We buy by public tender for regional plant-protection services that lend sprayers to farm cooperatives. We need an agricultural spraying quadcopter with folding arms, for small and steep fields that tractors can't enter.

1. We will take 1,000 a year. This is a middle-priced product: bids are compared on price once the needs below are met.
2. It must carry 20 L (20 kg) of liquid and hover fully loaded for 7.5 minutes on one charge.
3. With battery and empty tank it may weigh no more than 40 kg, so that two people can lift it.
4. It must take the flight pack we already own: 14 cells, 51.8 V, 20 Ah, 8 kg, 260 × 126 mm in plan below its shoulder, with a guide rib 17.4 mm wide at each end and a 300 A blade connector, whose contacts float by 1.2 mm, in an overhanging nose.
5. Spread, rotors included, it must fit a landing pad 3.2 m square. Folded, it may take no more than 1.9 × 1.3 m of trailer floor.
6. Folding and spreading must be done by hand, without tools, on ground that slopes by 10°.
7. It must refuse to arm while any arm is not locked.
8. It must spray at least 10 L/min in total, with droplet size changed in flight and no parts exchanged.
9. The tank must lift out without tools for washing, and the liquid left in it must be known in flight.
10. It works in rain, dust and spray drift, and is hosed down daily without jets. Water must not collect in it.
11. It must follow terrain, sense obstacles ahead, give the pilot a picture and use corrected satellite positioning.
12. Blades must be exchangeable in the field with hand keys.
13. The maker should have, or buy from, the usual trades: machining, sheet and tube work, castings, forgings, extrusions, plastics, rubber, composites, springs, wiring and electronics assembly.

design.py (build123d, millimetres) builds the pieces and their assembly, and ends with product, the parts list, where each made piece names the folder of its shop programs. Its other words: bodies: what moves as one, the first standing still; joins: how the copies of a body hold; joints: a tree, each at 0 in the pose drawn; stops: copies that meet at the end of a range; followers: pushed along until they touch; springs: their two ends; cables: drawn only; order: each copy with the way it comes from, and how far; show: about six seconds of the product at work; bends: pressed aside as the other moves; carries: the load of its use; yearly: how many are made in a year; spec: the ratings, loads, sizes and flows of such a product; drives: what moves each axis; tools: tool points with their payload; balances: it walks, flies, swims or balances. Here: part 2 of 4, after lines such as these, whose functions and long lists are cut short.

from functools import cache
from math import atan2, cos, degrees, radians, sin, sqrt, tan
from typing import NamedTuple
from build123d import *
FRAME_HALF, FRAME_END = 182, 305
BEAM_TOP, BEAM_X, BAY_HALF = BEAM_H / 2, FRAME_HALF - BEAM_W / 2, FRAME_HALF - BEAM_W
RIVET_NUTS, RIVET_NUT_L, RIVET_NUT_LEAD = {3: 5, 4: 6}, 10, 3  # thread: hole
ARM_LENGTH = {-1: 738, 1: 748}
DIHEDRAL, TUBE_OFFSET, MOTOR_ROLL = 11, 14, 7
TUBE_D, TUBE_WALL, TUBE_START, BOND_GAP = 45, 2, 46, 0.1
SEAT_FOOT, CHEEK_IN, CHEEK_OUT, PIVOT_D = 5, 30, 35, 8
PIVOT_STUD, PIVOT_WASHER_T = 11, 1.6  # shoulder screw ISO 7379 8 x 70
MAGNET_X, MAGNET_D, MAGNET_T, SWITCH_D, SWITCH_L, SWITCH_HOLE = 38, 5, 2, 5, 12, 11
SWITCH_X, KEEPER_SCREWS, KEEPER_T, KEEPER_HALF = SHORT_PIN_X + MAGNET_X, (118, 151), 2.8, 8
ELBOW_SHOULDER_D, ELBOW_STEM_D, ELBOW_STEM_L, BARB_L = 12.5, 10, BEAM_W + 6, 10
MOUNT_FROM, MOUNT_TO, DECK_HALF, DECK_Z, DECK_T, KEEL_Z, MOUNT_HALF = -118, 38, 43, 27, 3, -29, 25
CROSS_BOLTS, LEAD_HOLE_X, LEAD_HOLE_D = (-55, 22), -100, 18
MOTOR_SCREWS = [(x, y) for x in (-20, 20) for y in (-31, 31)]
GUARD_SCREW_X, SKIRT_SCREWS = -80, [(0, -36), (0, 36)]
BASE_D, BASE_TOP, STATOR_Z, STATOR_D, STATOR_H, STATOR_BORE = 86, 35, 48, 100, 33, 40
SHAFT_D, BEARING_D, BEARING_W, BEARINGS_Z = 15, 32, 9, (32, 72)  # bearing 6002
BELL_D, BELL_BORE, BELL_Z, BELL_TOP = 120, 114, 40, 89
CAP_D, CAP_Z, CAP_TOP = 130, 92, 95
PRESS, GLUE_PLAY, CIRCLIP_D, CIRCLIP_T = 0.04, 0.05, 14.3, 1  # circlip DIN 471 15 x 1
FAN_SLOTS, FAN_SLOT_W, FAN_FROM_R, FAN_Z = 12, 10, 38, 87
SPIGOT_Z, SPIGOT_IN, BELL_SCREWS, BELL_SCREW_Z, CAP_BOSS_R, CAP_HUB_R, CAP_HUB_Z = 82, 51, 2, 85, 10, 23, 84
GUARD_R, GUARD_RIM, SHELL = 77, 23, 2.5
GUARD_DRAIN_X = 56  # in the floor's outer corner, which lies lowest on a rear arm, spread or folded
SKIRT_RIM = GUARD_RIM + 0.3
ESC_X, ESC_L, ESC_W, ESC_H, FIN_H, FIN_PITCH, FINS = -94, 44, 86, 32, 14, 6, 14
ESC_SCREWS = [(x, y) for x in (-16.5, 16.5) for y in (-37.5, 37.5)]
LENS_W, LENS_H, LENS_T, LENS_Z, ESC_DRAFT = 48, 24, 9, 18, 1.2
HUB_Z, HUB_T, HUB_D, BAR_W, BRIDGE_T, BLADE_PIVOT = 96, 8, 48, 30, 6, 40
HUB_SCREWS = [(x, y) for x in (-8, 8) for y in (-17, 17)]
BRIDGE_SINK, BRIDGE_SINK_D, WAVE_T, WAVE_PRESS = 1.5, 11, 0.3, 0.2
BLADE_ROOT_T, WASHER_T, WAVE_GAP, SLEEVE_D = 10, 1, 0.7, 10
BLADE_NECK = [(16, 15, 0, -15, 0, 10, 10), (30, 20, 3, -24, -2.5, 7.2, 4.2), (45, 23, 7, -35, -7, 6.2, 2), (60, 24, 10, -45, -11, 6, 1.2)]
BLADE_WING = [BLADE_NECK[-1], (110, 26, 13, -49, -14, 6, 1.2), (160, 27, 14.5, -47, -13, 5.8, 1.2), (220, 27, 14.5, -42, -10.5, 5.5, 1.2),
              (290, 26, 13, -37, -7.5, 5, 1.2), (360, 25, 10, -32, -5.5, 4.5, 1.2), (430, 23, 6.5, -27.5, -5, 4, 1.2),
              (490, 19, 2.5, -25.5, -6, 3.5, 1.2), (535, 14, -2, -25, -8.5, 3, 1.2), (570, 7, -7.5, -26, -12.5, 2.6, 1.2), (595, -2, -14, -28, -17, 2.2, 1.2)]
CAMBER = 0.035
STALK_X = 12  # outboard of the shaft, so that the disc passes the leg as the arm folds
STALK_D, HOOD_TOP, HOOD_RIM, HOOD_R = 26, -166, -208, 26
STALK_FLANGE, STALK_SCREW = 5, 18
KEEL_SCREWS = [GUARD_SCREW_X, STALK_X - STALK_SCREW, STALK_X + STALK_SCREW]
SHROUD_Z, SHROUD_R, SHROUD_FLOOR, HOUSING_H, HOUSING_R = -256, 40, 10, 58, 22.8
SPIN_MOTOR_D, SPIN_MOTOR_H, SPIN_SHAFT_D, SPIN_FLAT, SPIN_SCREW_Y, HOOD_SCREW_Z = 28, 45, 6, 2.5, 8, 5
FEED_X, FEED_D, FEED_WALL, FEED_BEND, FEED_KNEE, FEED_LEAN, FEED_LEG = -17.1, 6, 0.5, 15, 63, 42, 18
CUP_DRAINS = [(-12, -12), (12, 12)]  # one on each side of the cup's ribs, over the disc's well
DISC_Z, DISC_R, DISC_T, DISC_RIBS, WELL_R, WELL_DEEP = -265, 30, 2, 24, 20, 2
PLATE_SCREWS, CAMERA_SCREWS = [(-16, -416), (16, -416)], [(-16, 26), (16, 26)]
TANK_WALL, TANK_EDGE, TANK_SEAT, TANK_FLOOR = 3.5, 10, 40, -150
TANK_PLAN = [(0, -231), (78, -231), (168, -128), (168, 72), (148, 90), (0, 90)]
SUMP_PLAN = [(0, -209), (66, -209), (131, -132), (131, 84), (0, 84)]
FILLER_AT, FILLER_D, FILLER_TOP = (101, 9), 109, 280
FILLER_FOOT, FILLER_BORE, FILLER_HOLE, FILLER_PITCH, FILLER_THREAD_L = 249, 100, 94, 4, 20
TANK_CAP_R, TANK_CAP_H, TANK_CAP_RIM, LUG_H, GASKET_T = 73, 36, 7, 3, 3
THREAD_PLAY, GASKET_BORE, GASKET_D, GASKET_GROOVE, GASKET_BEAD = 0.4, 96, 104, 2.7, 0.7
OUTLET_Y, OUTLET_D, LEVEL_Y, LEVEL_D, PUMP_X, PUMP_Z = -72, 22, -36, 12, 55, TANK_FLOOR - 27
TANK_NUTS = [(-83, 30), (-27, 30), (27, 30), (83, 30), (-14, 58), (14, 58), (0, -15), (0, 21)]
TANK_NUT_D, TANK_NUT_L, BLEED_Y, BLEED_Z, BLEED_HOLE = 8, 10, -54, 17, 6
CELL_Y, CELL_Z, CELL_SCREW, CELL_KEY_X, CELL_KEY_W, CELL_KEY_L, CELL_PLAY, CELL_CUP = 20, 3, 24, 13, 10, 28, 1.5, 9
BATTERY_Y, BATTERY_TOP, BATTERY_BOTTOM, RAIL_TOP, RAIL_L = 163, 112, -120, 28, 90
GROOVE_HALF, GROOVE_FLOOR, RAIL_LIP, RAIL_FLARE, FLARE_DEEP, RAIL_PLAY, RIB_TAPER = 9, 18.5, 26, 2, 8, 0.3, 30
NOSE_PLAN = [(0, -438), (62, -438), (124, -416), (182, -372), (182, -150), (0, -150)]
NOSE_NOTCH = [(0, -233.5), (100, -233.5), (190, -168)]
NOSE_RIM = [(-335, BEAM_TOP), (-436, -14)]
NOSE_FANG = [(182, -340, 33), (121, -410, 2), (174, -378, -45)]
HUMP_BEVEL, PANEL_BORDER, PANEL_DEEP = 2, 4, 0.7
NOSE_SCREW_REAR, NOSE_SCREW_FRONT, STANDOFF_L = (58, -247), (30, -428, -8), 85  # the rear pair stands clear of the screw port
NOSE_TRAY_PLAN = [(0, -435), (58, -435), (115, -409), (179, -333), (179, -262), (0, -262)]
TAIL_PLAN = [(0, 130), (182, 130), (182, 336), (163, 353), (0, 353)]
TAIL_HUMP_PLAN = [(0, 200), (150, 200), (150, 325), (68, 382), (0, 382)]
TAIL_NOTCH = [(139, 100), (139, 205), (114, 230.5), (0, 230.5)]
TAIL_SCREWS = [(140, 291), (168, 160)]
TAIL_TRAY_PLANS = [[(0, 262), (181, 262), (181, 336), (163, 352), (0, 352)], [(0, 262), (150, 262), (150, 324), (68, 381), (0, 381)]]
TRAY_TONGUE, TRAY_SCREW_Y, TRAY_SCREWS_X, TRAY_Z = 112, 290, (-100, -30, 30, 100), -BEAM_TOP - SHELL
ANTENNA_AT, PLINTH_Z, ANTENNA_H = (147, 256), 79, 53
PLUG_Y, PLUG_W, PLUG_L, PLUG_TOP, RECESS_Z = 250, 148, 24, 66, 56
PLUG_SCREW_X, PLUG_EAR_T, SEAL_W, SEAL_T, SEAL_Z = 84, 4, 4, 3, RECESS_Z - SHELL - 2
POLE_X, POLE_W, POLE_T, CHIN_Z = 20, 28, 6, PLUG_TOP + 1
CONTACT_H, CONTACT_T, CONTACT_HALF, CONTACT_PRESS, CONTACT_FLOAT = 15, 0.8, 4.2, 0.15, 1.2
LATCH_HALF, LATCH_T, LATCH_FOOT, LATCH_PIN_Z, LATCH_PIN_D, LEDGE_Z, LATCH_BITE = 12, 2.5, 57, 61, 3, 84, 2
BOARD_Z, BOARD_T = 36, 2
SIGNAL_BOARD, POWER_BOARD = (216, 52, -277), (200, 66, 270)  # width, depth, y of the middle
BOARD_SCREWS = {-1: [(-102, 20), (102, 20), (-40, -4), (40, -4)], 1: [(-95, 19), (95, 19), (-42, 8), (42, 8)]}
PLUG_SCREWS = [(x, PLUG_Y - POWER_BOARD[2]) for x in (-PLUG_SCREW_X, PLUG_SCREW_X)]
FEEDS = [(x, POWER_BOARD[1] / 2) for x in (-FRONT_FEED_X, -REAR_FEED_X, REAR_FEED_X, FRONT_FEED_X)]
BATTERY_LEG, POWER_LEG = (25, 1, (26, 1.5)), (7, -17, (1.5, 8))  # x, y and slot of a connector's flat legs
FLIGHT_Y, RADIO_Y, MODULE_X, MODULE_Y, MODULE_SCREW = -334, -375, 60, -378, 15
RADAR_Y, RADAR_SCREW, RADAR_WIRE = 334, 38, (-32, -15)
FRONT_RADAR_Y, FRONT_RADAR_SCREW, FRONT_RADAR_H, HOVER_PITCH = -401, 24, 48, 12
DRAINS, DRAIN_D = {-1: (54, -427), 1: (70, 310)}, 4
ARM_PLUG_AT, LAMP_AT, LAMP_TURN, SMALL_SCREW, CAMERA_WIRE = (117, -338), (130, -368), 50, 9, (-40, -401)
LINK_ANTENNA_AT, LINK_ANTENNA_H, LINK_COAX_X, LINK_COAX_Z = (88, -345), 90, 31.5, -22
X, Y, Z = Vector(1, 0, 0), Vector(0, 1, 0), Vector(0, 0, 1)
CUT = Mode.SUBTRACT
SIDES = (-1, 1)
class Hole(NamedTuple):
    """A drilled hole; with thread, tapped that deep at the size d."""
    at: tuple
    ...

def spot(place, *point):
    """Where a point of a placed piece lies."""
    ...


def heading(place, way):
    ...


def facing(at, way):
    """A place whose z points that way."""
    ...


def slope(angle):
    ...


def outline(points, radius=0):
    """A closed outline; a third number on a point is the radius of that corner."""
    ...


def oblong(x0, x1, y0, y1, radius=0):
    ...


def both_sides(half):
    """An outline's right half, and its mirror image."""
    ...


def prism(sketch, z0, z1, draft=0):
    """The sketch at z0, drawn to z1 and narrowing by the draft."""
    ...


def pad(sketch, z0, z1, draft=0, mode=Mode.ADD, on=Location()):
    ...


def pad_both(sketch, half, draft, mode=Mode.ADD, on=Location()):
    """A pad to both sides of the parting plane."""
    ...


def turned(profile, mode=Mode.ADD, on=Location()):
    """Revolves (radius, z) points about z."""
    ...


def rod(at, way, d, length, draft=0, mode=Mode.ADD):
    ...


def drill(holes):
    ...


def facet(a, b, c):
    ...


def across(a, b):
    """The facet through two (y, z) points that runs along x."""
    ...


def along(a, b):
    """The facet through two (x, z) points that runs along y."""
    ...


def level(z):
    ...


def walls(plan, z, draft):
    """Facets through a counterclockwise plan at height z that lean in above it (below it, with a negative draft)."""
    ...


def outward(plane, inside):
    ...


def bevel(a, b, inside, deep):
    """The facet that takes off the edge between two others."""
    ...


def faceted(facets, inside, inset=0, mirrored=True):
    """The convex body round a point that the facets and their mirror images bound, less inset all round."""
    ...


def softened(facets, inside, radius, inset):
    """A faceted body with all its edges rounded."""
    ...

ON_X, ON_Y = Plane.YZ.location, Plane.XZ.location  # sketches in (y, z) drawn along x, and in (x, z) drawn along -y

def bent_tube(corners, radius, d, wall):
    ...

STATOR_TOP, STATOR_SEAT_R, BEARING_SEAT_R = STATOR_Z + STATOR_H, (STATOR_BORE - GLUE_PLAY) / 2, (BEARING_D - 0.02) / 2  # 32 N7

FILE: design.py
BASE_OUTSIDE = [(BASE_D / 2 - 0.5, DECK_Z), (BASE_D / 2, DECK_Z + 0.5), (BASE_D / 2, BASE_TOP), (22, BASE_TOP), (22, STATOR_Z), (STATOR_SEAT_R, STATOR_Z),
                (STATOR_SEAT_R, STATOR_TOP - 1), (STATOR_SEAT_R - 0.5, STATOR_TOP)]
BASE_INSIDE = [(BEARING_SEAT_R + 0.5, STATOR_TOP), (BEARING_SEAT_R, STATOR_TOP - 0.5), (BEARING_SEAT_R, BEARINGS_Z[1]), (14.5, BEARINGS_Z[1]), (14.5, BEARINGS_Z[0] + BEARING_W),
               (BEARING_SEAT_R, BEARINGS_Z[0] + BEARING_W), (BEARING_SEAT_R, DECK_Z + 0.5), (BEARING_SEAT_R + 0.5, DECK_Z)]
BASE_HOLES = [Hole((*at, DECK_Z), Z, d, BASE_TOP - DECK_Z, BASE_TOP - DECK_Z) for d, pattern in ((5, MOTOR_SCREWS), (3, SKIRT_SCREWS)) for at in pattern]


def make_motor_base():
    """Foot and bearing tube, on which the stator is bonded"""
    with BuildPart() as base:
        turned(BASE_OUTSIDE + BASE_INSIDE)
        drill(BASE_HOLES)
    return base.part


SPIGOT_R = (BELL_BORE - GLUE_PLAY) / 2
CAP_UNDER = [(SHAFT_D / 2, SPIGOT_Z), (SPIGOT_R - 0.5, SPIGOT_Z), (SPIGOT_R, SPIGOT_Z + 0.5), (SPIGOT_R, BELL_TOP), (BELL_D / 2, BELL_TOP), (BELL_D / 2, CAP_Z), (CAP_D / 2, CAP_Z)]
CAP_OVER = [(CAP_D / 2, CAP_TOP - 1), (CAP_D / 2 - 1, CAP_TOP), (HUB_D / 2 + 1, CAP_TOP), (HUB_D / 2, HUB_Z), (SHAFT_D / 2 + 0.5, HUB_Z), (SHAFT_D / 2, HUB_Z - 0.5)]
BELL_SEATS = [Rot(0, 0, 180 / FAN_SLOTS + k * 360 / BELL_SCREWS) * facing((BELL_D / 2, 0, BELL_SCREW_Z), X) for k in range(BELL_SCREWS)]
CAP_HOLES = [Hole((*at, HUB_Z), -Z, 4, 12, 12) for at in HUB_SCREWS] + [Hole(spot(seat, 0, 0, SPIGOT_R - BELL_D / 2), heading(seat, -Z), 3, 6.5, 6.5) for seat in BELL_SEATS]


def make_motor_cap():
    """Joins the shaft and the blade clamp to the magnet bell, which is bonded and screwed on its spigot; the vanes under it draw air up through the stator."""
    with BuildPart() as cap:
        turned(CAP_UNDER + CAP_OVER)
        turned([(CAP_BOSS_R, SPIGOT_Z), (SPIGOT_IN, SPIGOT_Z), (SPIGOT_IN, FAN_Z), (CAP_HUB_R, FAN_Z), (CAP_HUB_R, CAP_HUB_Z), (CAP_BOSS_R, CAP_HUB_Z)], CUT)
        with BuildSketch(Plane.XY.offset(SPIGOT_Z)), PolarLocations(CAP_D / 2, FAN_SLOTS):
            SlotCenterToCenter(CAP_D - 2 * FAN_FROM_R, FAN_SLOT_W)
        extrude(amount=CAP_Z - SPIGOT_Z, mode=CUT)
        drill(CAP_HOLES)
    return cap.part


SHAFT_R, SHAFT_HEAD_R, SHAFT_END, CLIP_GROOVE = (SHAFT_D - 0.01) / 2, 10, DECK_Z + 1, BEARINGS_Z[0] - CIRCLIP_T - 0.1  # 15 g5
SHAFT = [(0, SHAFT_END), (SHAFT_R - 0.5, SHAFT_END), (SHAFT_R, SHAFT_END + 0.5), (SHAFT_R, CLIP_GROOVE), (CIRCLIP_D / 2, CLIP_GROOVE), (CIRCLIP_D / 2, BEARINGS_Z[0]), (SHAFT_R, BEARINGS_Z[0]),
         (SHAFT_R, STATOR_TOP + 1), ((SHAFT_D + PRESS) / 2, STATOR_TOP + 2), ((SHAFT_D + PRESS) / 2, HUB_Z), (SHAFT_HEAD_R - 0.02, HUB_Z),
         (SHAFT_HEAD_R - 0.02, HUB_Z + 4.5), (SHAFT_HEAD_R - 0.5, HUB_Z + 5), (0, HUB_Z + 5)]


def make_motor_shaft():
    """Slides through the bearings, which a wave spring preloads against its circlip; its head takes the thrust and centres the hub plate"""
    with BuildPart() as shaft:
        turned(SHAFT)
    return shaft.part


def hub_outline():
    with BuildSketch() as plan:
        SlotCenterToCenter(2 * BLADE_PIVOT, BAR_W)
        Circle(HUB_D / 2)
        fillet([v for v in plan.vertices() if abs(abs(v.Y) - BAR_W / 2) < 0.01 and abs(v.X) < HUB_D / 2], 5)
    return plan.sketch


HUB_HOLES = [Hole((0, 0, HUB_T), -Z, 2 * SHAFT_HEAD_R, HUB_T, reamed=True), *[Hole((*at, HUB_T), -Z, 4.5, HUB_T) for at in HUB_SCREWS],
             *[Hole((side * BLADE_PIVOT, 0, HUB_T), -Z, 6, HUB_T, HUB_T) for side in SIDES]]


def make_hub_plate():
    with BuildPart() as hub:
        pad(hub_outline(), 0, HUB_T)
        drill(HUB_HOLES)
    return hub.part


BRIDGE_RIB_W, BRIDGE_STEP = 16, 2


def bridge_outline(width=BAR_W):
    with BuildSketch() as plan:
        SlotCenterToCenter(2 * BLADE_PIVOT, width)
    return plan.sketch


def make_blade_bridge():
    with BuildPart() as bridge:
        pad(bridge_outline(), 0, BRIDGE_T - BRIDGE_STEP)
        pad(bridge_outline(BRIDGE_RIB_W), 0, BRIDGE_T)
        drill([Hole((side * BLADE_PIVOT, 0, 0), Z, 6.2, BRIDGE_T) for side in SIDES])
        drill([Hole((side * BLADE_PIVOT, 0, BRIDGE_T), -Z, BRIDGE_SINK_D, BRIDGE_SINK) for side in SIDES])
    return bridge.part


def blade_line(row, face):
    """Points from the leading to the trailing edge: on the back (face 1), the camber line (0) or the underside (-1)."""
    x, lead_y, lead_z, trail_y, trail_z, thick, land = row
    arch = CAMBER * (lead_y - trail_y) * (1 - land / thick)
    return [Vector(x, lead_y + (trail_y - lead_y) * s, lead_z + (trail_z - lead_z) * s + 4 * arch * s * (1 - s) + face * (land / 2 + 1.3 * (thick - land) * sqrt(s) * (1 - s)))
            for s in (0, 0.04, 0.13, 0.28, 0.48, 0.72, 1)]


def blade_section(row):
    back, under = blade_line(row, 1), blade_line(row, -1)[::-1]
    steps = list(range(len(back)))
    return Wire([Edge.make_spline(back, parameters=steps), Edge.make_line(back[-1], under[0]), Edge.make_spline(under, parameters=steps), Edge.make_line(under[-1], back[0])])


def blade_pockets():
    """Cored from below, between ribs along the neck"""
    return [prism(oblong(x, 36, y - 2.2, y + 2.2, 2), -9, 1.4 + 0.06 * y, 2) for x, y in ((9, -10.2), (14, -3.4), (14, 3.4), (9, 10.2))]


@cache
def make_blade(hand):
    """Twisted, cambered blade with a drooped tip; hand 1 turns counterclockwise seen from above."""
    half, neck = BLADE_ROOT_T / 2, BLADE_NECK[0]
    with BuildPart() as blade:
        with BuildSketch():
            Circle(neck[1])
            Rectangle(neck[0], 2 * neck[1], align=(Align.MIN, Align.CENTER))
            Circle(SLEEVE_D / 2 + 0.1, mode=CUT)
        extrude(amount=half, both=True)
        for rows in (BLADE_NECK, BLADE_WING):
            add(Solid.make_loft([blade_section(row) for row in rows]))
        for angle in range(20, 360, 40):
            for way in SIDES:
                rod(spot(Rot(0, 0, angle), 10.2, 0, way * half), Z * -way, 5, half - 1.5, 3, CUT)
        add(blade_pockets(), mode=CUT)
        if hand < 0:
            mirror(about=Plane.XZ, mode=Mode.REPLACE)
    return blade.part


@cache
def guard_skin(inset=0):
    """A round rim that runs into eight facets, and a trough under the controller."""
    floor = KEEL_Z - SHELL
    facets = [Plane(Rot(0, 0, angle) * along((GUARD_R - 5, -12), (56, floor)).location) for angle in (-67.5, -22.5, 22.5, 67.5)]
    trough = [*walls([(-20, 50), (MOUNT_FROM, 45), (MOUNT_FROM, -45), (-20, -50), (-20, 50)], GUARD_RIM, -3), level(floor), level(GUARD_RIM + inset),
              *[across((side * 46, -4), (side * 20, floor)) for side in SIDES]]
    with BuildPart() as skin:
        rod((0, 0, GUARD_RIM), -Z, 2 * (GUARD_R - inset), GUARD_RIM - floor - inset, 3)
        add(faceted(facets, (0, 0, 0), inset), mode=Mode.INTERSECT)
        add(faceted(trough, (-60, 0, 0), inset, mirrored=False))
    return skin.part


def make_motor_guard():
    with BuildPart() as guard:
        add(guard_skin())
        add(guard_skin(SHELL), mode=CUT)
        pad(outline(both_sides([(14.5, KEEL_Z), (15, -22), (MOUNT_HALF + 0.5, -11.5), (MOUNT_HALF + 2, GUARD_RIM + 1)])), MOUNT_FROM - 1, MOUNT_FROM + 8, mode=CUT, on=ON_X)
        drill([Hole((x, 0, KEEL_Z), -Z, 4.5, SHELL) for x in KEEL_SCREWS] + [Hole((STALK_X, 0, KEEL_Z), -Z, LEAD_HOLE_D, SHELL)])
        drill([Hole((GUARD_DRAIN_X, 0, KEEL_Z), -Z, DRAIN_D, SHELL)])
    return guard.part


@cache
def skirt_skin(inset=0):
    top = BASE_TOP + SHELL - inset
    with BuildPart() as skin:
        turned([(0, SKIRT_RIM), (GUARD_R - inset, SKIRT_RIM), (GUARD_R - 5 - 0.7 * inset, top, 4 - inset), (0, top)])
        if not inset:
            split(bisect_by=Plane((-57, 0, top), z_dir=(1, 0, -slope(4))))
    return skin.part


def make_motor_skirt():
    """Closes the guard under the bell, and covers the phase wires."""
    with BuildPart() as skirt:
        add(skirt_skin())
        add(skirt_skin(SHELL), mode=CUT)
        pad(oblong(-53, -43, -9, 9, 3), BASE_TOP, BASE_TOP + SHELL, mode=CUT)
        drill([Hole((*at, BASE_TOP), Z, 3.4, SHELL) for at in SKIRT_SCREWS] + [Hole((0, 0, BASE_TOP), Z, 45.5, SHELL)])
    return skirt.part


LENS = Pos(-ESC_L / 2, 0, 0) * Rot(0, ESC_DRAFT, 0) * Plane((0, 0, LENS_Z), Y, -X).location
ESC_HOLES = [Hole((*at, 0), Z, 3, 11, 8.5) for at in ESC_SCREWS] + [Hole((-ESC_L / 2, 0, LENS_Z), X, 10, 4)]


def esc_body():
    return prism(oblong(-ESC_L / 2, ESC_L / 2, -ESC_W / 2, ESC_W / 2, 3), 0, ESC_H, ESC_DRAFT)


def make_esc_case(holes=ESC_HOLES):
    """Finned die casting over the power stage."""
    x, y = ESC_L / 2, ESC_W / 2
    with BuildPart() as case:
        for k in range(FINS):
            middle = (k - (FINS - 1) / 2) * FIN_PITCH
            pad(oblong(2 - x, x - 2, middle - 1.4, middle + 1.4), ESC_H - 1, ESC_H + min(FIN_H, (y - abs(middle)) * 1.3), 2)
        add(esc_body())
        for u in range(-16, 17, 8):
            pad(oblong(u - 1.5, u + 1.5, -y - 3, y + 3), 0, ESC_H - 2, ESC_DRAFT)
        room = both_sides([(x - 8.5, SHELL - y, 1.5), (x - 8.5, 8.5 - y, 3), (x - SHELL, 8.5 - y, 1.5), (x - SHELL, y - 8.5, 1.5), (x - 8.5, y - 8.5, 3), (x - 8.5, y - SHELL, 1.5)])
        pad(outline(room), 0, ESC_H - SHELL, 1.5, CUT)
        pad(oblong(x - 6, x + 3, -9, 9), 0, 7, 3, CUT)
        drill(holes)
    return case.part


def make_status_lens():
    """Diffuser over the power stage's lamp."""
    with BuildPart() as lens:
        for inset, mode in ((0, Mode.ADD), (2, CUT)):
            x, y = LENS_W / 2 - inset, LENS_H / 2 - inset
            pad(oblong(-x, x, -y, y, 5 - inset), 0, LENS_T - inset, 5, mode)
            fillet(lens.edges().filter_by_position(Axis.Z, LENS_T - inset - 0.01, LENS_T - inset + 0.01), 3 - inset)
    return lens.part


# ---------------------------------------------------------------- atomizers

STALK_TOP, STALK_IN = KEEL_Z - SHELL, STALK_D / 2 - SHELL
STALK_BORE = [(HOOD_R - 2.7, HOOD_RIM), (HOOD_R - 3.3, HOOD_RIM + 27, 7.5), (STALK_IN, HOOD_TOP - 0.5, 6), (STALK_IN - 0.7, -100), (STALK_IN, STALK_TOP)]
STALK_HOLES = [hole for side in SIDES for hole in (Hole((side * STALK_SCREW, 0, STALK_TOP), -Z, 4.5, STALK_FLANGE), Hole((0, side * HOOD_R, HOOD_RIM + HOOD_SCREW_Z), Y * -side, 2.5, 4))]


def make_stalk(holes=STALK_HOLES):
    """Flanged tube that widens into a hood over the atomizer's motor."""
    with BuildSketch() as flange:
        SlotOverall(2 * STALK_SCREW + 12, STALK_D + 2)
    with BuildPart() as stalk:
        pad_both(oblong(-30, 30, STALK_TOP - STALK_FLANGE, KEEL_Z), 20, 0.6, on=ON_Y)
        pad(flange.sketch, HOOD_TOP, STALK_TOP, mode=Mode.INTERSECT)
        turned([(HOOD_R + 1, HOOD_RIM), (HOOD_R + 1, HOOD_RIM + 1.6), (HOOD_R - 0.1, HOOD_RIM + 2.6), (HOOD_R - 0.8, HOOD_RIM + 28, 10), (STALK_D / 2, HOOD_TOP + 0.5, 4), (STALK_D / 2, STALK_TOP), (0, STALK_TOP), (0, HOOD_RIM)])
        turned([*STALK_BORE, (0, STALK_TOP), (0, HOOD_RIM)], CUT)
        drill(holes)
    return stalk.part


HOUSING_HOLES = [Hole((0, side * (HOUSING_R + 1), HOOD_RIM + HOOD_SCREW_Z - SHROUD_Z), Y * -side, 1.75, 9) for side in SIDES]
HOUSING_HOLES += [Hole((x, y, SHROUD_FLOOR), Z, d, SHELL) for x, y, d in [(FEED_X, 0, FEED_D + BOND_GAP), *[(0, side * SPIN_SCREW_Y, 2.8) for side in SIDES]]]
HOUSING_HOLES += [Hole((0, 0, 0), Z, SPIN_SHAFT_D + 2, SHROUD_FLOOR + SHELL)]
HOUSING_HOLES += [Hole((*at, SHROUD_FLOOR), Z, DRAIN_D, SHELL) for at in CUP_DRAINS]


def make_atomizer_housing(holes=HOUSING_HOLES):
    """Die-cast motor cup with a shroud over the disc. It is the motor's heat sink: 120 cm2 in the rotor's wash shed 55 W at about 55 K."""
    floor = SHROUD_FLOOR + SHELL
    with BuildPart() as housing:
        turned([(0, SHROUD_FLOOR), (23, SHROUD_FLOOR), (SHROUD_R - 2.5, 1.5), (SHROUD_R - 2.4, 0), (SHROUD_R, 0), (SHROUD_R - 0.05, 3, 1), (HOUSING_R + 0.7, 13.5, 4),
                (HOUSING_R, HOUSING_H), (HOUSING_R - 1.4, HOUSING_H), (HOUSING_R - 2.45, floor), (0, floor)])
        for side in SIDES:
            pad(oblong(-2.8, 2.8, side * (SPIN_MOTOR_D / 2 + 0.2), side * HOUSING_R), floor, HOUSING_H, 1)
        drill(holes)
    return housing.part


FEED_WAY = heading(Rot(0, FEED_LEAN, 0), Z)
FEED_PATH = [Vector(FEED_X, 0, 0), Vector(FEED_X, 0, FEED_KNEE), Vector(FEED_X, 0, FEED_KNEE) + FEED_WAY * FEED_LEG]


def make_feed_tube():
    """Takes the liquid from the hose down the cup's wall, past the motor, to the disc's well. Its end is open, so the crimped hose bears only 0.2 bar"""
    with BuildPart() as tube:
        bent_tube(FEED_PATH, FEED_BEND, FEED_D, FEED_WALL)
    return tube.part


DISC_HOLES = [Hole((0, 0, 0), Z, 4.2, DISC_T)]


def make_atomizer_disc(holes=DISC_HOLES):
    """The liquid spreads round the sunk well and climbs its wall; ribs lead it to the rim. 6 L/min at 16000 rpm take 0.15 N m and 253 W."""
    deck = WELL_DEEP + DISC_T
    with BuildSketch() as bore:
        Circle(SPIN_SHAFT_D / 2 + 0.17)
        with Locations((SPIN_FLAT + 1.17, 0)):
            Rectangle(2, SPIN_SHAFT_D, mode=CUT)
    with BuildPart() as disc:
        turned([(0, 0), (WELL_R + 1.2, 0), (WELL_R + 2.2, WELL_DEEP), (DISC_R, WELL_DEEP), (DISC_R - 0.2, deck), (WELL_R + 1, deck), (WELL_R, DISC_T), (5.4, DISC_T, 1), (5.2, 12), (0, 12)])
        add([Rot(0, 0, k * 360 / DISC_RIBS) * prism(oblong(WELL_R + 2, DISC_R - 0.6, -0.7, 0.7), deck - 0.5, deck + 3, 2) for k in range(DISC_RIBS)])
        pad(bore.sketch, 12, DISC_T, 0.55, CUT)  # slides on the shaft, whose flat drives it
        drill(holes)
    return disc.part


# ---------------------------------------------------------------- tank

def cell_cup(inset):
    """The hollow under the tank's shoulder in which a load cell's key stands"""
    x, y = (size / 2 + CELL_PLAY + inset for size in (CELL_KEY_W, CELL_KEY_L))
    with BuildPart() as cup:
        pad(oblong(-x, x, -y, y, 3 + inset), 0, CELL_CUP + inset, 3)
        fillet(cup.edges().group_by(Axis.Z)[-1], 1 + inset)
    return cup.part


@cache
def tank_skin(inset=0):
    crown = [*walls(TANK_PLAN, TANK_SEAT + TANK_EDGE, 1), level(TANK_SEAT), facet((55, -25, 229), (55, 80, 226), (143, -80, 220)), across((-25, 229), (-182, 205)),
             across((-182, 205), (-230, 128)), facet((53, -182, 205), (146, -78, 220), (78, -230, 128)), along((150, 221), (166, 196))]
    sump = [*walls(SUMP_PLAN, TANK_SEAT, -1), level(TANK_SEAT + 40), level(TANK_FLOOR), across((-208, -5), (-105, TANK_FLOOR)), along((130, -20), (100, TANK_FLOOR))]
    channel = [across((81, 212), (-62, 224)), facet((36, 81, 212), (55, 81, 226), (33, -62, 224)), level(260), across((-90, 0), (-90, 1)), across((120, 0), (120, 1))]
    with BuildPart() as skin:
        add(softened(crown, (0, 0, 120), TANK_EDGE, inset))
        add(faceted(channel, (0, 0, 240), -inset), mode=CUT)
        add(softened(sump, (0, 0, 0), TANK_EDGE, inset))
        fillet(skin.edges(Select.NEW), 2 + inset)
        turned([(0, 190), (FILLER_D / 2 + 1.5 - inset, 190), (FILLER_D / 2 + 0.5 - inset, FILLER_FOOT - inset), (0, FILLER_FOOT - inset)], on=Pos(FILLER_AT))
        if inset:
            fillet(skin.edges(Select.NEW), inset)
        add([Pos(side * (BAY_HALF - CELL_KEY_X), CELL_Y, TANK_SEAT) * cell_cup(inset) for side in SIDES], mode=CUT)
        r, deep = TANK_NUT_D / 2 + inset, TANK_NUT_L + inset
        for nut in TANK_NUTS:
            turned([(0, 0), (r, 0), (r, deep, 1 + inset), (0, deep)], CUT, Pos(*nut, TANK_FLOOR))
    return skin.part


TANK_HOLES = [Hole((x, y, TANK_FLOOR), Z, d, 5) for x, y, d in [(0, OUTLET_Y, OUTLET_D), (0, LEVEL_Y, LEVEL_D), *[(side * PUMP_X, BLEED_Y, BLEED_HOLE) for side in SIDES]]]


def make_tank():
    with BuildPart() as tank:
        add(tank_skin())
        add(tank_skin(TANK_WALL), mode=CUT)
        rod((*FILLER_AT, FILLER_FOOT), -Z, FILLER_HOLE, 2 * TANK_WALL, mode=CUT)  # leaves a ledge for the strainer
        drill(TANK_HOLES)
    return tank.part


NECK_H = FILLER_TOP - FILLER_FOOT
NECK_D = FILLER_D - THREAD_PLAY
FILLER_NECK = [(FILLER_BORE / 2, NECK_H), (NECK_D / 2 - 1.5, NECK_H), (NECK_D / 2, NECK_H - 1.5), (NECK_D / 2, 0), (FILLER_BORE / 2, 0)]


def make_filler_neck():
    """Ring of PE pipe 110 x 5, turned true and threaded with play, hot-plate welded on the tank"""
    with BuildPart() as neck:
        turned(FILLER_NECK)
    return neck.part


CAP_SEAT, CAP_THREAD_FROM, CAP_THREAD_TO, DISH_R, VENT_Z = TANK_CAP_H - SHELL, 14, 28.5, 46, TANK_CAP_H - 4
TANK_CAP_OUTSIDE = [(DISH_R, TANK_CAP_H), (TANK_CAP_R - 6, TANK_CAP_H, 2), (TANK_CAP_R - 5.5, TANK_CAP_H - 6), (TANK_CAP_R - 1, TANK_CAP_H - 8, 2), (TANK_CAP_R, TANK_CAP_RIM)]
DISH_TOP = [(3, VENT_Z), (23, VENT_Z, 2), (24, 14, 1), (38, 14, 2), (DISH_R - 0.5, CAP_SEAT), (DISH_R + 6.1, CAP_SEAT)]


def make_tank_cap(machined=True):
    """Lugged screw ring; the dish is welded in under its flange."""
    top, crest = TANK_CAP_H, FILLER_D / 2 - 1.9
    with BuildPart() as cap:
        turned([*TANK_CAP_OUTSIDE, (TANK_CAP_R - 2.5, TANK_CAP_RIM), (TANK_CAP_R - 3.4, top - 9.7), (TANK_CAP_R - 7.9, top - 7.7), (TANK_CAP_R - 8.3, CAP_SEAT),
                (crest + 4.9, CAP_SEAT), (crest + 4.7, CAP_THREAD_FROM), (crest, CAP_THREAD_FROM), (crest - 0.2, CAP_SEAT), (DISH_R, CAP_SEAT)])
        for angle in range(0, 360, 45):
            for offset_angle in (-6, 0, 6):
                pad(oblong(TANK_CAP_R - 2, TANK_CAP_R + LUG_H, -1.6, 1.6), TANK_CAP_RIM, top - 11, 1, on=Rot(0, 0, angle + offset_angle))
        if machined:
            rod((0, 0, CAP_THREAD_FROM), Z, FILLER_D, CAP_THREAD_TO - CAP_THREAD_FROM, mode=CUT)
    return cap.part


def make_cap_dish():
    """The cap's sunk middle, with its vent boss and a finger web. The gasket is stretched into a groove under its flange."""
    seat, r = CAP_SEAT - SHELL, GASKET_BORE / 2
    lip = seat - GASKET_GROOVE
    groove = [(r, seat), (r, lip), (r + GASKET_BEAD, lip - 0.5), (r + GASKET_BEAD, lip - 0.9), (r - 0.5, lip - 1.9), (r - 2.5, lip - 1.9)]
    with BuildPart() as dish:
        turned([*DISH_TOP, (DISH_TOP[-1][0], seat), *groove, (39.8, 11.5, 3), (21.6, 11.5, 2), (20.6, VENT_Z - SHELL), (3, VENT_Z - SHELL)])
        web = ON_Y * prism(outline([(22, 13), (38.5, 13), (DISH_R, CAP_SEAT - 1), (22, VENT_Z - 1.5)]), -3, 3)
        add(Rot(0, 0, 195) * (web & prism(oblong(10, 60, -1.5, 1.5), 12, TANK_CAP_H, 1)))
    return dish.part


# ---------------------------------------------------------------- covers

def well_pin(x, y, floor):
    return Solid.make_cone(4.2, 5.4, 70, Plane((x, y, floor + SHELL)))


def screw_well(x, y, floor, skin):
    """A boss from the skin down to a seat, with the screw's head sunk in it."""
    add(Solid.make_cone(6.3, 7.6, 70, Plane((x, y, floor))) & skin)
    add(well_pin(x, y, floor), mode=CUT)
    rod((x, y, floor), Z, 4.5, SHELL, mode=CUT)


def nose_rim_line():
    (y0, z0), (y1, z1) = NOSE_RIM
    return [(0, z0), (y0, z0), (y1, z1), (y1 - 100, z1)]


@cache
def under_nose(fangs=True):
    """All below the nose cover's rim, which dips at the two front corners."""
    with BuildPart() as under:
        pad(outline([*nose_rim_line(), (-545, -150), (0, -150)]), -300, 300, on=ON_X)
        for side in SIDES if fangs else ():
            a, b, tip = (Vector(side * x, y, z) for x, y, z in NOSE_FANG)
            out = (a - b).cross(Z).normalized() * 12
            add(Solid.extrude(Face(Wire.make_polygon([p - out for p in (a, b, tip)])), out * 2), mode=CUT)
    return under.part

@cache
def nose_skin(inset=0):
    skirt = [*walls(NOSE_PLAN, BEAM_TOP, 1.5), level(-70 - 2 * inset), across((-414, 20), (-436, -8))]
    back = [*skirt, facet(*NOSE_FANG), across((-234, 124), (-300, 108)), across((-300, 108), (-365, 70)), across((-365, 70), (-414, 20))]
    ridge = [facet((122, -210, 118), (65, -414, 20), (138, -211, 86)), facet((70, -234, 124), (70, -300, 108), (122, -210, 120))]
    wings = [facet((138, -211, 86), (182, -174, 58), NOSE_FANG[0]), facet((138, -211, 86), NOSE_FANG[0], (95, -350, 55)), facet(NOSE_FANG[0], (95, -350, 55), NOSE_FANG[1])]
    top, within = across((-290, 118), (-350, 108)), (0, -330, 60)
    flanks = [across((-350, 108), (-410, 26)), facet((40, -286, 120), (41, -330, 112), (50, -330, 80)), facet((41, -330, 112), (24, -350, 108), (51, -356, 76))]
    hump = [*skirt, top, *flanks, *[bevel(top, flank, within, HUMP_BEVEL) for flank in flanks], across((-290, 118), (-284, 108)),
            facet((41, -330, 112), (24, -350, 108), (30, -410, 26)), level(10 - 2 * inset), across((-260, 0), (-260, 1))]
    with BuildPart() as skin:
        for facets, inside in ((back + ridge, (0, -300, 40)), (back + wings, (0, -300, 40)), (hump, within)):
            add(faceted(facets, inside, inset))
        add(faceted(walls(NOSE_NOTCH, BEAM_TOP, -1), (0, 0, 60), -inset), mode=CUT)
    return skin.part


NOSE_WELLS = [(side * x, y, z) for side in SIDES for x, y, z in ((*NOSE_SCREW_REAR, BEAM_TOP + STANDOFF_L), NOSE_SCREW_FRONT)]


def fang_panels():
    """The sunk field inside the border of each front corner. Its upper edge is a ramp, so that it leaves the mould"""
    inward = -outward(facet(*NOSE_FANG), (0, 0, 0))
    edge = Wire.make_polygon(NOSE_FANG)
    down = (Vector(NOSE_FANG[2]) - Face(edge).center()).normalized()
    rims = ((PANEL_BORDER, inward * -0.2), (PANEL_BORDER + 2.3, inward * PANEL_DEEP + down * 2.4))
    panel = Solid.make_loft([Pos(shift) * edge.offset_2d(-border, Kind.INTERSECTION) for border, shift in rims], ruled=True)
    return [panel, panel.mirror(Plane.YZ)]


def make_nose_cover():
    with BuildPart() as cover:
        add(nose_skin())
        add(nose_skin(SHELL), mode=CUT)
        add(under_nose(), mode=CUT)
        add(fang_panels(), mode=CUT)
        for well in NOSE_WELLS:
            screw_well(*well, nose_skin(SHELL / 2))
    return cover.part


@cache
def tail_skin(inset=0):
    rim = level(BEAM_TOP - 2 * inset)
    skirt = [*walls(TAIL_PLAN, BEAM_TOP, 1.5), rim, across((323, 66), (352, 36)), facet((182, 308, 66), (165, 323, 66), (182, 335, 36)), across((222, 67), (165, 52)), across((165, 52), (131, 36))]
    hump = [*walls(TAIL_HUMP_PLAN, BEAM_TOP, 1.5), rim, level(80), along((66, 80), (112, 58)), across((337, 80), (381, 36)), facet((66, 337, 80), (68, 381, 36), (150, 324, 36))]
    deck = faceted([*skirt, level(66), along((118, 66), (106, 56)), along((174, 66), (182, 56))], (150, 260, 40), inset, mirrored=False)
    with BuildPart() as skin:
        add(faceted([*skirt, level(58), along((174, 66), (182, 56))], (0, 300, 40), inset))
        add(faceted(hump, (0, 300, 40), inset))
        add([deck, deck.mirror(Plane.YZ)])
        for side in SIDES:
            rod((side * ANTENNA_AT[0], ANTENNA_AT[1], PLINTH_Z - inset), -Z, 50 - 2 * inset, 20, -6)
        add(faceted([level(76), along((24, 76), (32, 80)), level(90)], (0, 300, 85), -inset), mode=CUT)
        add(faceted([*walls([(79, 200), (79, 266), (0, 266)], RECESS_Z, -3), level(RECESS_Z)], (0, 240, 70), -inset), mode=CUT)
        add(faceted(walls(TAIL_NOTCH, BEAM_TOP, -1), (0, 0, 60), -inset), mode=CUT)
    return skin.part


TAIL_WELLS = [(side * x, y, BEAM_TOP) for side in SIDES for x, y in TAIL_SCREWS]


def plug_corners(margin):
    return [(u * (PLUG_W / 2 + margin), v * (PLUG_L / 2 + margin), 4 + margin) for u, v in ((-1, -1), (1, -1), (1, 1), (-1, 1))]


def round_plug(margin):
    return outline(plug_corners(margin))


def make_plug_seal():
    """Frame of closed-cell foam, squeezed by a third between the battery plug's flange and the tail cover"""
    with BuildPart() as seal:
        pad(round_plug(SEAL_W), 0, SEAL_T)
        pad(round_plug(0), 0, SEAL_T, mode=CUT)
    return seal.part


def make_tail_cover():
    with BuildPart() as cover:
        add(tail_skin())
        add(tail_skin(SHELL), mode=CUT)
        for well in TAIL_WELLS:
            screw_well(*well, tail_skin(SHELL / 2))
        pad(round_plug(0.5), SEAL_Z, RECESS_Z + 1, mode=CUT, on=Pos(0, PLUG_Y))
        drill([Hole((side * ANTENNA_AT[0], ANTENNA_AT[1], PLINTH_Z), -Z, 12.5, SHELL) for side in SIDES])
    return cover.part


def beam_room(end):
    return ON_X * prism(outline([(0, -BEAM_TOP), (end * (FRAME_END + 0.3), -BEAM_TOP), (end * (FRAME_END + 1.5), BEAM_TOP + 1), (0, BEAM_TOP + 1)]), -300, 300)


@cache
def tray_skin(end, inset=0):
    """A pan whose floor runs on under the cross beam, which closes its open end."""
    with BuildPart() as skin:
        for plan in TAIL_TRAY_PLANS if end > 0 else [NOSE_TRAY_PLAN]:
            add(faceted([*walls(plan, BEAM_TOP, -1.5), level(TRAY_Z), level(BEAM_TOP + 2 * inset)], (0, end * 330, 0), inset))
        if not inset:
            add(beam_room(end), mode=CUT)
            for side in SIDES:
                pad(oblong(side * TRAY_TONGUE, side * 200, 0, end * (FRAME_END + 0.3)), TRAY_Z - 1, -BEAM_TOP, mode=CUT)
            if end < 0:
                add(Pos(0, 0, -0.2) * under_nose(False), mode=Mode.INTERSECT)
    return skin.part


def floor_units(end):
    """Place and half the screw spacing of each unit on a tray's floor: those inside stand on it, the others hang under it."""
    below = Pos(0, 0, TRAY_Z) * Rot(0, 180, 0)
    if end > 0:
        return {"Radar": [(Pos(0, RADAR_Y) * below, RADAR_SCREW)]}
    return {"Obstacle radar": [(Pos(0, FRONT_RADAR_Y, -BEAM_TOP), FRONT_RADAR_SCREW)], "Radio": [(Pos(0, RADIO_Y, -BEAM_TOP), MODULE_SCREW)],
            "Spray controller": [(Pos(-MODULE_X, MODULE_Y, -BEAM_TOP), MODULE_SCREW)], "Weighing unit": [(Pos(MODULE_X, MODULE_Y, -BEAM_TOP), MODULE_SCREW)],
            "Arm plug": [(Pos(side * ARM_PLUG_AT[0], ARM_PLUG_AT[1], -BEAM_TOP), SMALL_SCREW) for side in SIDES],
            "Lamp": [(Pos(side * LAMP_AT[0], LAMP_AT[1]) * Rot(0, 0, side * LAMP_TURN) * below, SMALL_SCREW) for side in SIDES],
            "Link antenna": [(Pos(side * LINK_ANTENNA_AT[0], LINK_ANTENNA_AT[1]) * Rot(0, 0, 90) * below, SMALL_SCREW) for side in SIDES]}


def make_tray(end):
    """Lower shell of nose (end -1) or tail (1)"""
    holes = [(x, end * TRAY_SCREW_Y, 4.5) for x in TRAY_SCREWS_X] + [(RADAR_WIRE[0], RADAR_Y + RADAR_WIRE[1], 5)] * (end > 0)
    holes += [(side * DRAINS[end][0], DRAINS[end][1], DRAIN_D) for side in SIDES]
    holes += [(*tuple(spot(place, side * half, 0, 0))[:2], 3.4) for copies in floor_units(end).values() for place, half in copies for side in SIDES]
    with BuildPart() as tray:
        add(tray_skin(end))
        add(tray_skin(end, SHELL), mode=CUT)
        if end < 0:
            x, y, top = NOSE_SCREW_FRONT
            for side in SIDES:
                rod((side * x, y, -BEAM_TOP), Z, 11, top + BEAM_TOP, 1)
                rod((side * x, y, top), -Z, 5, top + BEAM_TOP, 0.5, CUT)
                holes += [(side * MODULE_X, MODULE_Y, 14), (side * LAMP_AT[0], LAMP_AT[1], 5), (side * CAMERA_WIRE[0], CAMERA_WIRE[1], 5)]
                holes += [(side * LINK_ANTENNA_AT[0], LINK_ANTENNA_AT[1], 5)]
            holes += [(*at, 4.5) for at in PLATE_SCREWS]
        drill([Hole((x, y, TRAY_Z), Z, d, SHELL) for x, y, d in holes])
    return tray.part


def make_board(end):
    """Signal board (end -1) or power board (1)"""
    width, depth, middle = POWER_BOARD if end > 0 else SIGNAL_BOARD
    with BuildPart() as board:
        with BuildSketch():
            Rectangle(width, depth)
            with Locations(*BOARD_SCREWS[end]):
                Circle(1.6, mode=CUT)
            if end > 0:
                with Locations(*PLUG_SCREWS):
                    Circle(2.15, mode=CUT)
            for middles, (x, y, slot) in [([(0, PLUG_Y - middle)], BATTERY_LEG), (FEEDS, POWER_LEG)] * (end > 0):
                with Locations(*middles), Locations((-x, y), (x, y)):
                    SlotOverall(max(slot), min(slot), rotation=90 * (slot[1] > slot[0]), mode=CUT)
        extrude(amount=BOARD_T)
    return board.part


# ---------------------------------------------------------------- standard parts

STANDARD = {
    "Seat screw": "ISO4762 M5x45", "Pivot washer": "ISO7089 M6", "Pivot nut": "ISO7040 M6", "Root bolt": "ISO4762 M6x30", "Root nut": "ISO7040 M6",
    "Pin clip": "DIN6799 9", "Catch screw": "ISO7380 M4x30", "Catch nut": "ISO10511 M4", "Clip screw": "ISO7380 M4x25", "Rail screw": "ISO7380 M4x12",
    "Cell screw": "ISO4762 M4x20", "Socket screw": "ISO4762 M4x14", "Leg bolt": "ISO7380 M5x40", "Leg nut": "ISO7040 M5", "Tee screw": "ISO4762 M3x14",
    "Tee nut": "ISO10511 M3", "Plate screw": "ISO7380 M4x12", "Plate nut": "ISO10511 M4", "Camera screw": "ISO7380 M3x8", "Tray screw": "ISO7380 M4x12",
    "Unit screw": "ISO7380 M3x8", "Board screw": "ISO4762 M3x16", "Cover screw": "ISO7380 M4x12", "Cover insert": "INSERT M4x8", "Antenna nut": "ISO4035 M12x1",
    "Mount bolt": "ISO4762 M5x60", "Mount nut": "ISO7040 M5", "Motor screw": "ISO4762 M5x10", "Guard screw": "ISO7380 M4x8", "Skirt screw": "ISO7380 M3x8",
    "ESC screw": "ISO4762 M3x10", "Hub screw": "ISO4762 M4x16", "Blade screw": "ISO4762 M6x25", "Arm magnet": "MAGNET 5x2",
    "Stalk screw": "ISO4762 M4x12", "Hood screw": "TAPPING 2.2x9.5", "Atomizer screw": "ISO4762 M2.5x6", "Disc nut": "ISO10511 M4", "Tank screw": "ISO4762 M5x12",
    "Keeper screw": "ISO7380 M3x10", "Bell screw": "ISO7380 M3x8", "Plug screw": "ISO4762 M4x20", "Elbow nut": "ISO4035 M10x1"}
SCREW_HEADS = {"ISO4762": {2.5: (4.5, 2.5, 2), 3: (5.5, 3, 2.5), 4: (7, 4, 3), 5: (8.5, 5, 4), 6: (10, 6, 5)},
               "ISO7380": {3: (5.7, 1.65, 2), 4: (7.6, 2.2, 2.5), 5: (9.5, 2.75, 3)}, "TAPPING": {2.2: (4.2, 1.8, 1.5)}}  # across, high, key
NUTS = {3: (5.5, 2.4, 4), 4: (7, 3.2, 5), 5: (8, 4.7, 6.2), 6: (10, 5.2, 7), 10: (16, 5, 5), 12: (18, 6, 6)}  # flats, hexagon, overall
E_CLIPS = {9: (18.5, 1.1)}  # outside, thickness


def hexagon(flats):
    with BuildSketch() as shape:
        RegularPolygon(flats / 2, 6, major_radius=False)
    return shape.sketch


@cache
def make_standard(name):
    kind, size = name.split()
    d, *rest = (float(n) for n in size.lstrip("M").split("x"))
    with BuildPart() as part:
        if kind in SCREW_HEADS:
            head, high, key = SCREW_HEADS[kind][d]
            crown = [(head / 2, 0.9 * high), (0.45 * head, high)] if kind == "ISO4762" else [(head / 2, 0.15 * high), (0.42 * head, 0.58 * high, high), (0.24 * head, high)]
            turned([(0, -rest[0]), (0.38 * d, -rest[0]), (d / 2, 0.12 * d - rest[0]), (d / 2, 0), (head / 2, 0), *crown, (0, high)])
            pad(hexagon(key), 0.45 * high, high, mode=CUT)
        elif kind == "DIN6799":
            outside, thick = E_CLIPS[d]
            turned([(d / 2, 0), (outside / 2, 0), (outside / 2, thick), (d / 2, thick)])
            pad(oblong(0, outside, -0.42 * d, 0.42 * d), 0, thick, mode=CUT)
        elif kind == "ISO7089":
            turned([(d / 2 + 0.2, 0), (d, 0), (d, PIVOT_WASHER_T), (d / 2 + 0.2, PIVOT_WASHER_T)])
        elif kind == "MAGNET":
            rod((0, 0, 0), Z, d, rest[0])
        elif kind == "INSERT":
            turned([(d / 2, 0), (d / 2 + 0.5, 0), (d / 2 + 0.5, -rest[0]), (d / 2, -rest[0])])
        else:
            flats, high, overall = NUTS[d]
            pad(hexagon(flats), 0, high)
            rod((0, 0, 0), Z, 0.9 * flats, overall)
            rod((0, 0, 0), Z, d, overall, mode=CUT)
    return part.part


# ---------------------------------------------------------------- bought units

def make_round(*profile):
    with BuildPart() as part:
        turned(list(profile))
    return part.part


def make_ring(bore, outside, high):
    return make_round((bore / 2, 0), (outside / 2, 0), (outside / 2, high), (bore / 2, high))


def make_wave_spring(bore, outside, gap):
    """Three waves, drawn a little higher than the gap in which they press"""
    rise = (gap + WAVE_PRESS - WAVE_T) / 2
    rims = [Edge.make_spline([spot(Rot(0, 0, angle), d / 2, 0, rise * (1 - cos(radians(3 * angle)))) for angle in range(0, 360, 15)], periodic=True) for d in (bore, outside)]
    with BuildPart() as spring:
        extrude(Face.make_surface_from_curves(*rims), WAVE_T, dir=Z)
    return spring.part


def make_pivot_bolt():
    """Shoulder screw, ground over the whole grip; the nut seats on the shoulder, so it doesn't bend the cheeks."""
    r, grip = PIVOT_D / 2 - 0.01, 2 * CHEEK_OUT
    with BuildPart() as bolt:
        turned([(0, -grip - PIVOT_STUD), (2.4, -grip - PIVOT_STUD), (3, 0.6 - grip - PIVOT_STUD), (3, -grip), (r - 0.3, -grip), (r, 0.3 - grip), (r, 0), (6.5, 0), (6.5, 5), (6, 5.5), (0, 5.5)])
        pad(hexagon(4), 2.2, 5.5, mode=CUT)
    return bolt.part


FERRULES = {12: 9, 8: 6, 6: 4}  # hose: barb


def make_hose_ferrule(hose):
    """Its collar grips the root of the barb, and its skirt the hose"""
    barb, skirt = FERRULES[hose] / 2, hose / 2
    return make_round((barb, 0), (skirt + 0.5, 0), (skirt + 0.5, BARB_L), (skirt, BARB_L), (skirt, 1.5), (barb, 1.5))


def make_arm_tube(side, end):
    """Carbon tube, bought cut and drilled in one jig: the keeper's holes and the mount's stand at the motor's roll to each other. Origin under the motor."""
    lock = heading(Rot(side * MOTOR_ROLL, 0, 0), Y * side * end)
    with BuildPart() as tube:
        add(ON_X * Pos(0, 0, TUBE_START - ARM_LENGTH[end]) * make_ring(TUBE_D - 2 * TUBE_WALL, TUBE_D, ARM_LENGTH[end] - TUBE_START + MOUNT_TO))
        drill([Hole((x, MOUNT_HALF, 0), -Y, 5.2, 2 * MOUNT_HALF) for x in CROSS_BOLTS] + [Hole((LEAD_HOLE_X, 0, 0), Z, LEAD_HOLE_D, 25)] + [Hole((STALK_X, 0, 0), -Z, LEAD_HOLE_D, 25)] * (end > 0))
        drill([Hole((x - ARM_LENGTH[end], 0, 0), lock, d, 25) for x, d in [(SWITCH_X, SWITCH_HOLE), *[(x, RIVET_NUTS[3]) for x in KEEPER_SCREWS]]])
    return tube.part


def make_stator():
    """36 wound teeth on a 100 x 33 stack"""
    with BuildPart() as stator:
        with BuildSketch():
            Circle(STATOR_D / 2)
            Circle(STATOR_BORE / 2, mode=CUT)
            with PolarLocations(STATOR_D / 2, 36):
                Rectangle(3, 2, mode=CUT)
            with PolarLocations(26.5, 8):
                Circle(3.5, mode=CUT)
        extrude(amount=STATOR_H)
        turned([(33, -4, 3), (48, -4, 3), (48, STATOR_H + 4, 3), (33, STATOR_H + 4, 3)])
    return stator.part


def make_magnet_bell():
    """Steel ring with 42 magnets."""
    with BuildPart() as bell:
        add(Pos(0, 0, BELL_Z) * make_ring(BELL_BORE, BELL_D, BELL_TOP - BELL_Z))
        with BuildSketch(Plane.XY.offset(STATOR_Z)):
            Circle(BELL_BORE / 2 + 1)
            Circle(STATOR_D / 2 + 0.6, mode=CUT)
            with PolarLocations(STATOR_D / 2 + 2, 42):
                Rectangle(4, 1.2, mode=CUT)
        extrude(amount=STATOR_H)
        drill([Hole(seat.position, heading(seat, -Z), 3.2, 4) for seat in BELL_SEATS])
    return bell.part


def make_shaft_clip():
    """Circlip DIN 471 15 x 1"""
    with BuildPart() as clip:
        with BuildSketch():
            with Locations((-0.5, 0)):
                Circle(CIRCLIP_D / 2 + 1.7)
            with Locations((8.7, -2.3), (8.7, 2.3)):
                Circle(1.7)
                Circle(0.85, mode=CUT)
            Circle(CIRCLIP_D / 2, mode=CUT)
            Rectangle(CIRCLIP_D, 1.4, align=(Align.MIN, Align.CENTER), mode=CUT)
        extrude(amount=CIRCLIP_T)
    return clip.part


def make_block(length, width, high, radius=2):
    with BuildPart() as block:
        pad(oblong(-length / 2, length / 2, -width / 2, width / 2, radius), 0, high)
    return block.part


def foot_threads(half):
    return [Hole((side * half, 0, 0), Z, 3, 7, 7) for side in SIDES]


def make_module(length, width, high, screw, fins=0):
    """Sealed electronics case with two M3 threads in its foot"""
    with BuildPart() as module:
        add(make_block(length, width, high, 4))
        for k in range(fins):
            x = (k - (fins - 1) / 2) * 5
            pad(oblong(x - 1.5, x + 1.5, -width, width), high - 3, high, mode=CUT)
        drill(foot_threads(screw))
    return module.part


def make_obstacle_radar():
    """Looks ahead through the plastic nose; its face leans back, to stand plumb in hover"""
    with BuildPart() as radar:
        pad(outline([(-9.5, 0), (9.5, 0), (9.5, FRONT_RADAR_H, 2), (FRONT_RADAR_H * slope(HOVER_PITCH) - 9.5, FRONT_RADAR_H, 2)]), -33, 33, on=ON_X)
        drill(foot_threads(FRONT_RADAR_SCREW))
    return radar.part


STAGE_H, ESC_PLUG_D, ESC_PLUG_L = 13, 14, 12


def make_esc_power_stage():
    """Potted, with a keyed socket for the arm lead's round plug, which is slim enough to pass every bush on its way"""
    with BuildPart() as stage:
        add(make_block(34, 62, STAGE_H))
        rod((LEAD_HOLE_X - ESC_X, 0, STAGE_H), Z, ESC_PLUG_D, ESC_PLUG_L)
    return stage.part


def make_lamp():
    with BuildPart() as lamp:
        turned([(0, 0), (16, 0), (16, 12), (27, 22), (27, 32), (24, 32), (24, 30), (0, 30)])
        drill(foot_threads(SMALL_SCREW))
    return lamp.part


def make_link_antenna():
    """Dipole for control and video. It hangs under the nose, below the metal of the frame"""
    with BuildPart() as antenna:
        add(make_block(26, 14, 10, 4))
        turned([(0, 0), (5, 0), (4, LINK_ANTENNA_H, 3), (0, LINK_ANTENNA_H)])
        drill(foot_threads(SMALL_SCREW))
    return antenna.part


def make_socket(width, length, high):
    """Keyed right-angle board socket with its plug, which leaves toward +y"""
    with BuildPart() as socket:
        pad(oblong(-width / 2, width / 2, -length, -length / 3), 0, high)
        pad(oblong(1 - width / 2, width / 2 - 1, 1, high - 1, 2), 0, length / 2, on=ON_Y)
        pad(oblong(-1.5, 1.5, -length / 2, -1), high - 1, high + 1)
    return socket.part


LATCH_BACK = PLUG_L / 2
LATCH_FRONT = LATCH_BACK - LATCH_T
LEDGE_Y = LATCH_FRONT - 2 * RAIL_PLAY
LATCH_PIN = Vector(0, LEDGE_Y - LATCH_BITE / 2, LATCH_PIN_Z)


def make_plug_latch():
    """Sprung hook that snaps over a ledge in the battery's nose. It bears straight above its pin, so a lift can't open it; a finger draws it back"""
    hook, barb, top = LEDGE_Z + 0.3, LEDGE_Y - LATCH_BITE, BATTERY_TOP - 6
    with BuildPart() as latch:
        pad(outline([(LATCH_BACK, top), (LATCH_BACK - 1, top), (LATCH_FRONT, top - 4), (LATCH_FRONT, hook + 7), (barb, hook + 1), (barb, hook), (LATCH_FRONT, hook),
                     (LATCH_FRONT, LATCH_PIN_Z + 5), (barb - 1, LATCH_PIN_Z + 2), (barb - 1, LATCH_FOOT), (LATCH_PIN.Y, LATCH_FOOT), (LATCH_BACK, LATCH_FOOT + 0.5)]), -LATCH_HALF, LATCH_HALF, on=ON_X)
        rod(LATCH_PIN - X * (LATCH_HALF + 5), X, LATCH_PIN_D - 0.1, 2 * LATCH_HALF + 10)
    return latch.part


def make_battery_plug():
    """Its ears are bolted through the board to the cross beam. It has a flange for the seal, and a pocket for its latch."""
    foot, back = BOARD_Z + BOARD_T, PLUG_L / 2
    with BuildPart() as plug:
        pad(round_plug(0), 0, PLUG_TOP - foot)
        for side in SIDES:
            pad(oblong(side * 50, side * PLUG_W / 2, -back, back, 4), 0, 60)
            pad(outline(both_sides([(POLE_T / 2, 0), (POLE_T / 2, 40), (1.5, 42)])), side * POLE_X - POLE_W / 2, side * POLE_X + POLE_W / 2, on=ON_X)  # a pole's blade
        pad(oblong(-PLUG_SCREW_X - 5, PLUG_SCREW_X + 5, -7, 7, 4), 0, PLUG_EAR_T)
        pad(round_plug(SEAL_W), SEAL_Z - foot - 2, SEAL_Z - foot)
        pad(oblong(-LATCH_HALF - 0.3, LATCH_HALF + 0.3, LEDGE_Y - 4, back), LATCH_FOOT - foot, PLUG_TOP - foot, mode=CUT)
        rod(LATCH_PIN - (LATCH_HALF + 5.5, 0, foot), X, LATCH_PIN_D, 2 * LATCH_HALF + 11, mode=CUT)
        drill([Hole((x, 0, 0), Z, 4.3, PLUG_EAR_T) for x, _ in PLUG_SCREWS])
    return plug.part


def make_battery():
    """Case with tapered guide ribs, a row of lamps and a bowed handle. Its nose has a ledge for the latch, and holds the socket, whose sprung contacts float by more than the rails' play."""
    plug, rib_x, rib_y = PLUG_Y - BATTERY_Y, BAY_HALF - GROOVE_FLOOR - RAIL_PLAY, GROOVE_HALF - RAIL_PLAY
    slot_x, slot_y = POLE_X + POLE_W / 2 + CONTACT_FLOAT, CONTACT_HALF + CONTACT_FLOAT
    with BuildPart() as battery:
        pad(outline(both_sides([(112, -63), (130, -45), (130, 40), (108, 63)]), 5), BATTERY_BOTTOM, RAIL_TOP)
        pad(oblong(-rib_x, rib_x, -rib_y, rib_y), BATTERY_BOTTOM + RIB_TAPER, RAIL_TOP)
        pad(oblong(-rib_x, rib_x, -rib_y, rib_y), BATTERY_BOTTOM + RIB_TAPER, BATTERY_BOTTOM, 8)
        pad(outline(both_sides([(118, -64), (137, -45), (137, 40), (112, 65)]), 5), RAIL_TOP, BATTERY_TOP - 8)
        pad(outline(both_sides([(114, -60), (132, -42), (132, 38), (110, 61)]), 8), BATTERY_TOP - 8, BATTERY_TOP, 25)
        pad(oblong(-48, 48, 40, plug + PLUG_L / 2, 10), CHIN_Z, BATTERY_TOP - 10)
        pad(oblong(-28, 28, 44, plug + 4, 4), BATTERY_TOP - 10, BATTERY_TOP + 2, 10)
        pad(oblong(-18, 18, 62, plug - 4, 2), BATTERY_TOP, BATTERY_TOP + 2, mode=CUT)
        pad(oblong(-slot_x, slot_x, plug - slot_y, plug + slot_y), CHIN_Z, CHIN_Z + CONTACT_H, mode=CUT)
        for deep, start in ((0, CHIN_Z), (LATCH_BITE + 1, LEDGE_Z)):
            pad(oblong(-LATCH_HALF - 2, LATCH_HALF + 2, plug + LEDGE_Y - deep, plug + PLUG_L), start, BATTERY_TOP, mode=CUT)
        pad(oblong(-38, 38, 20, 38, 8), BATTERY_TOP - 2, BATTERY_TOP, mode=CUT)
        for x in range(-26, 27, 13):
            rod((x, 29, BATTERY_TOP - 2), Z, 7, 2)
        for side in SIDES:
            pad(oblong(side * 82, side * 124, -26, 26, 6), BATTERY_TOP, BATTERY_TOP + 14, 15)
        with BuildSketch(Plane.XZ):
            with BuildLine():
                upper = ThreePointArc((-92, BATTERY_TOP + 14), (0, BATTERY_TOP + 46), (92, BATTERY_TOP + 14))
                lower = ThreePointArc((-92, BATTERY_TOP + 2), (0, BATTERY_TOP + 37), (92, BATTERY_TOP + 2))
                Line(upper @ 0, lower @ 0)
                Line(upper @ 1, lower @ 1)
            make_face()
        extrude(amount=10, both=True)
    return battery.part


def make_battery_contact():
    """Sprung fork that pinches a blade of the plug; it floats in the battery's socket on its lead"""
    outside = [(CONTACT_HALF - 0.2, CONTACT_H), (POLE_T / 2 - CONTACT_PRESS + CONTACT_T, 3), (CONTACT_HALF, 0.5)]
    inside = [(y - CONTACT_T, min(z, CONTACT_H - CONTACT_T)) for y, z in outside]
    with BuildPart() as contact:
        pad(outline(both_sides(outside + inside[::-1])), 2 - POLE_W / 2, POLE_W / 2 - 2, on=ON_X)
    return contact.part
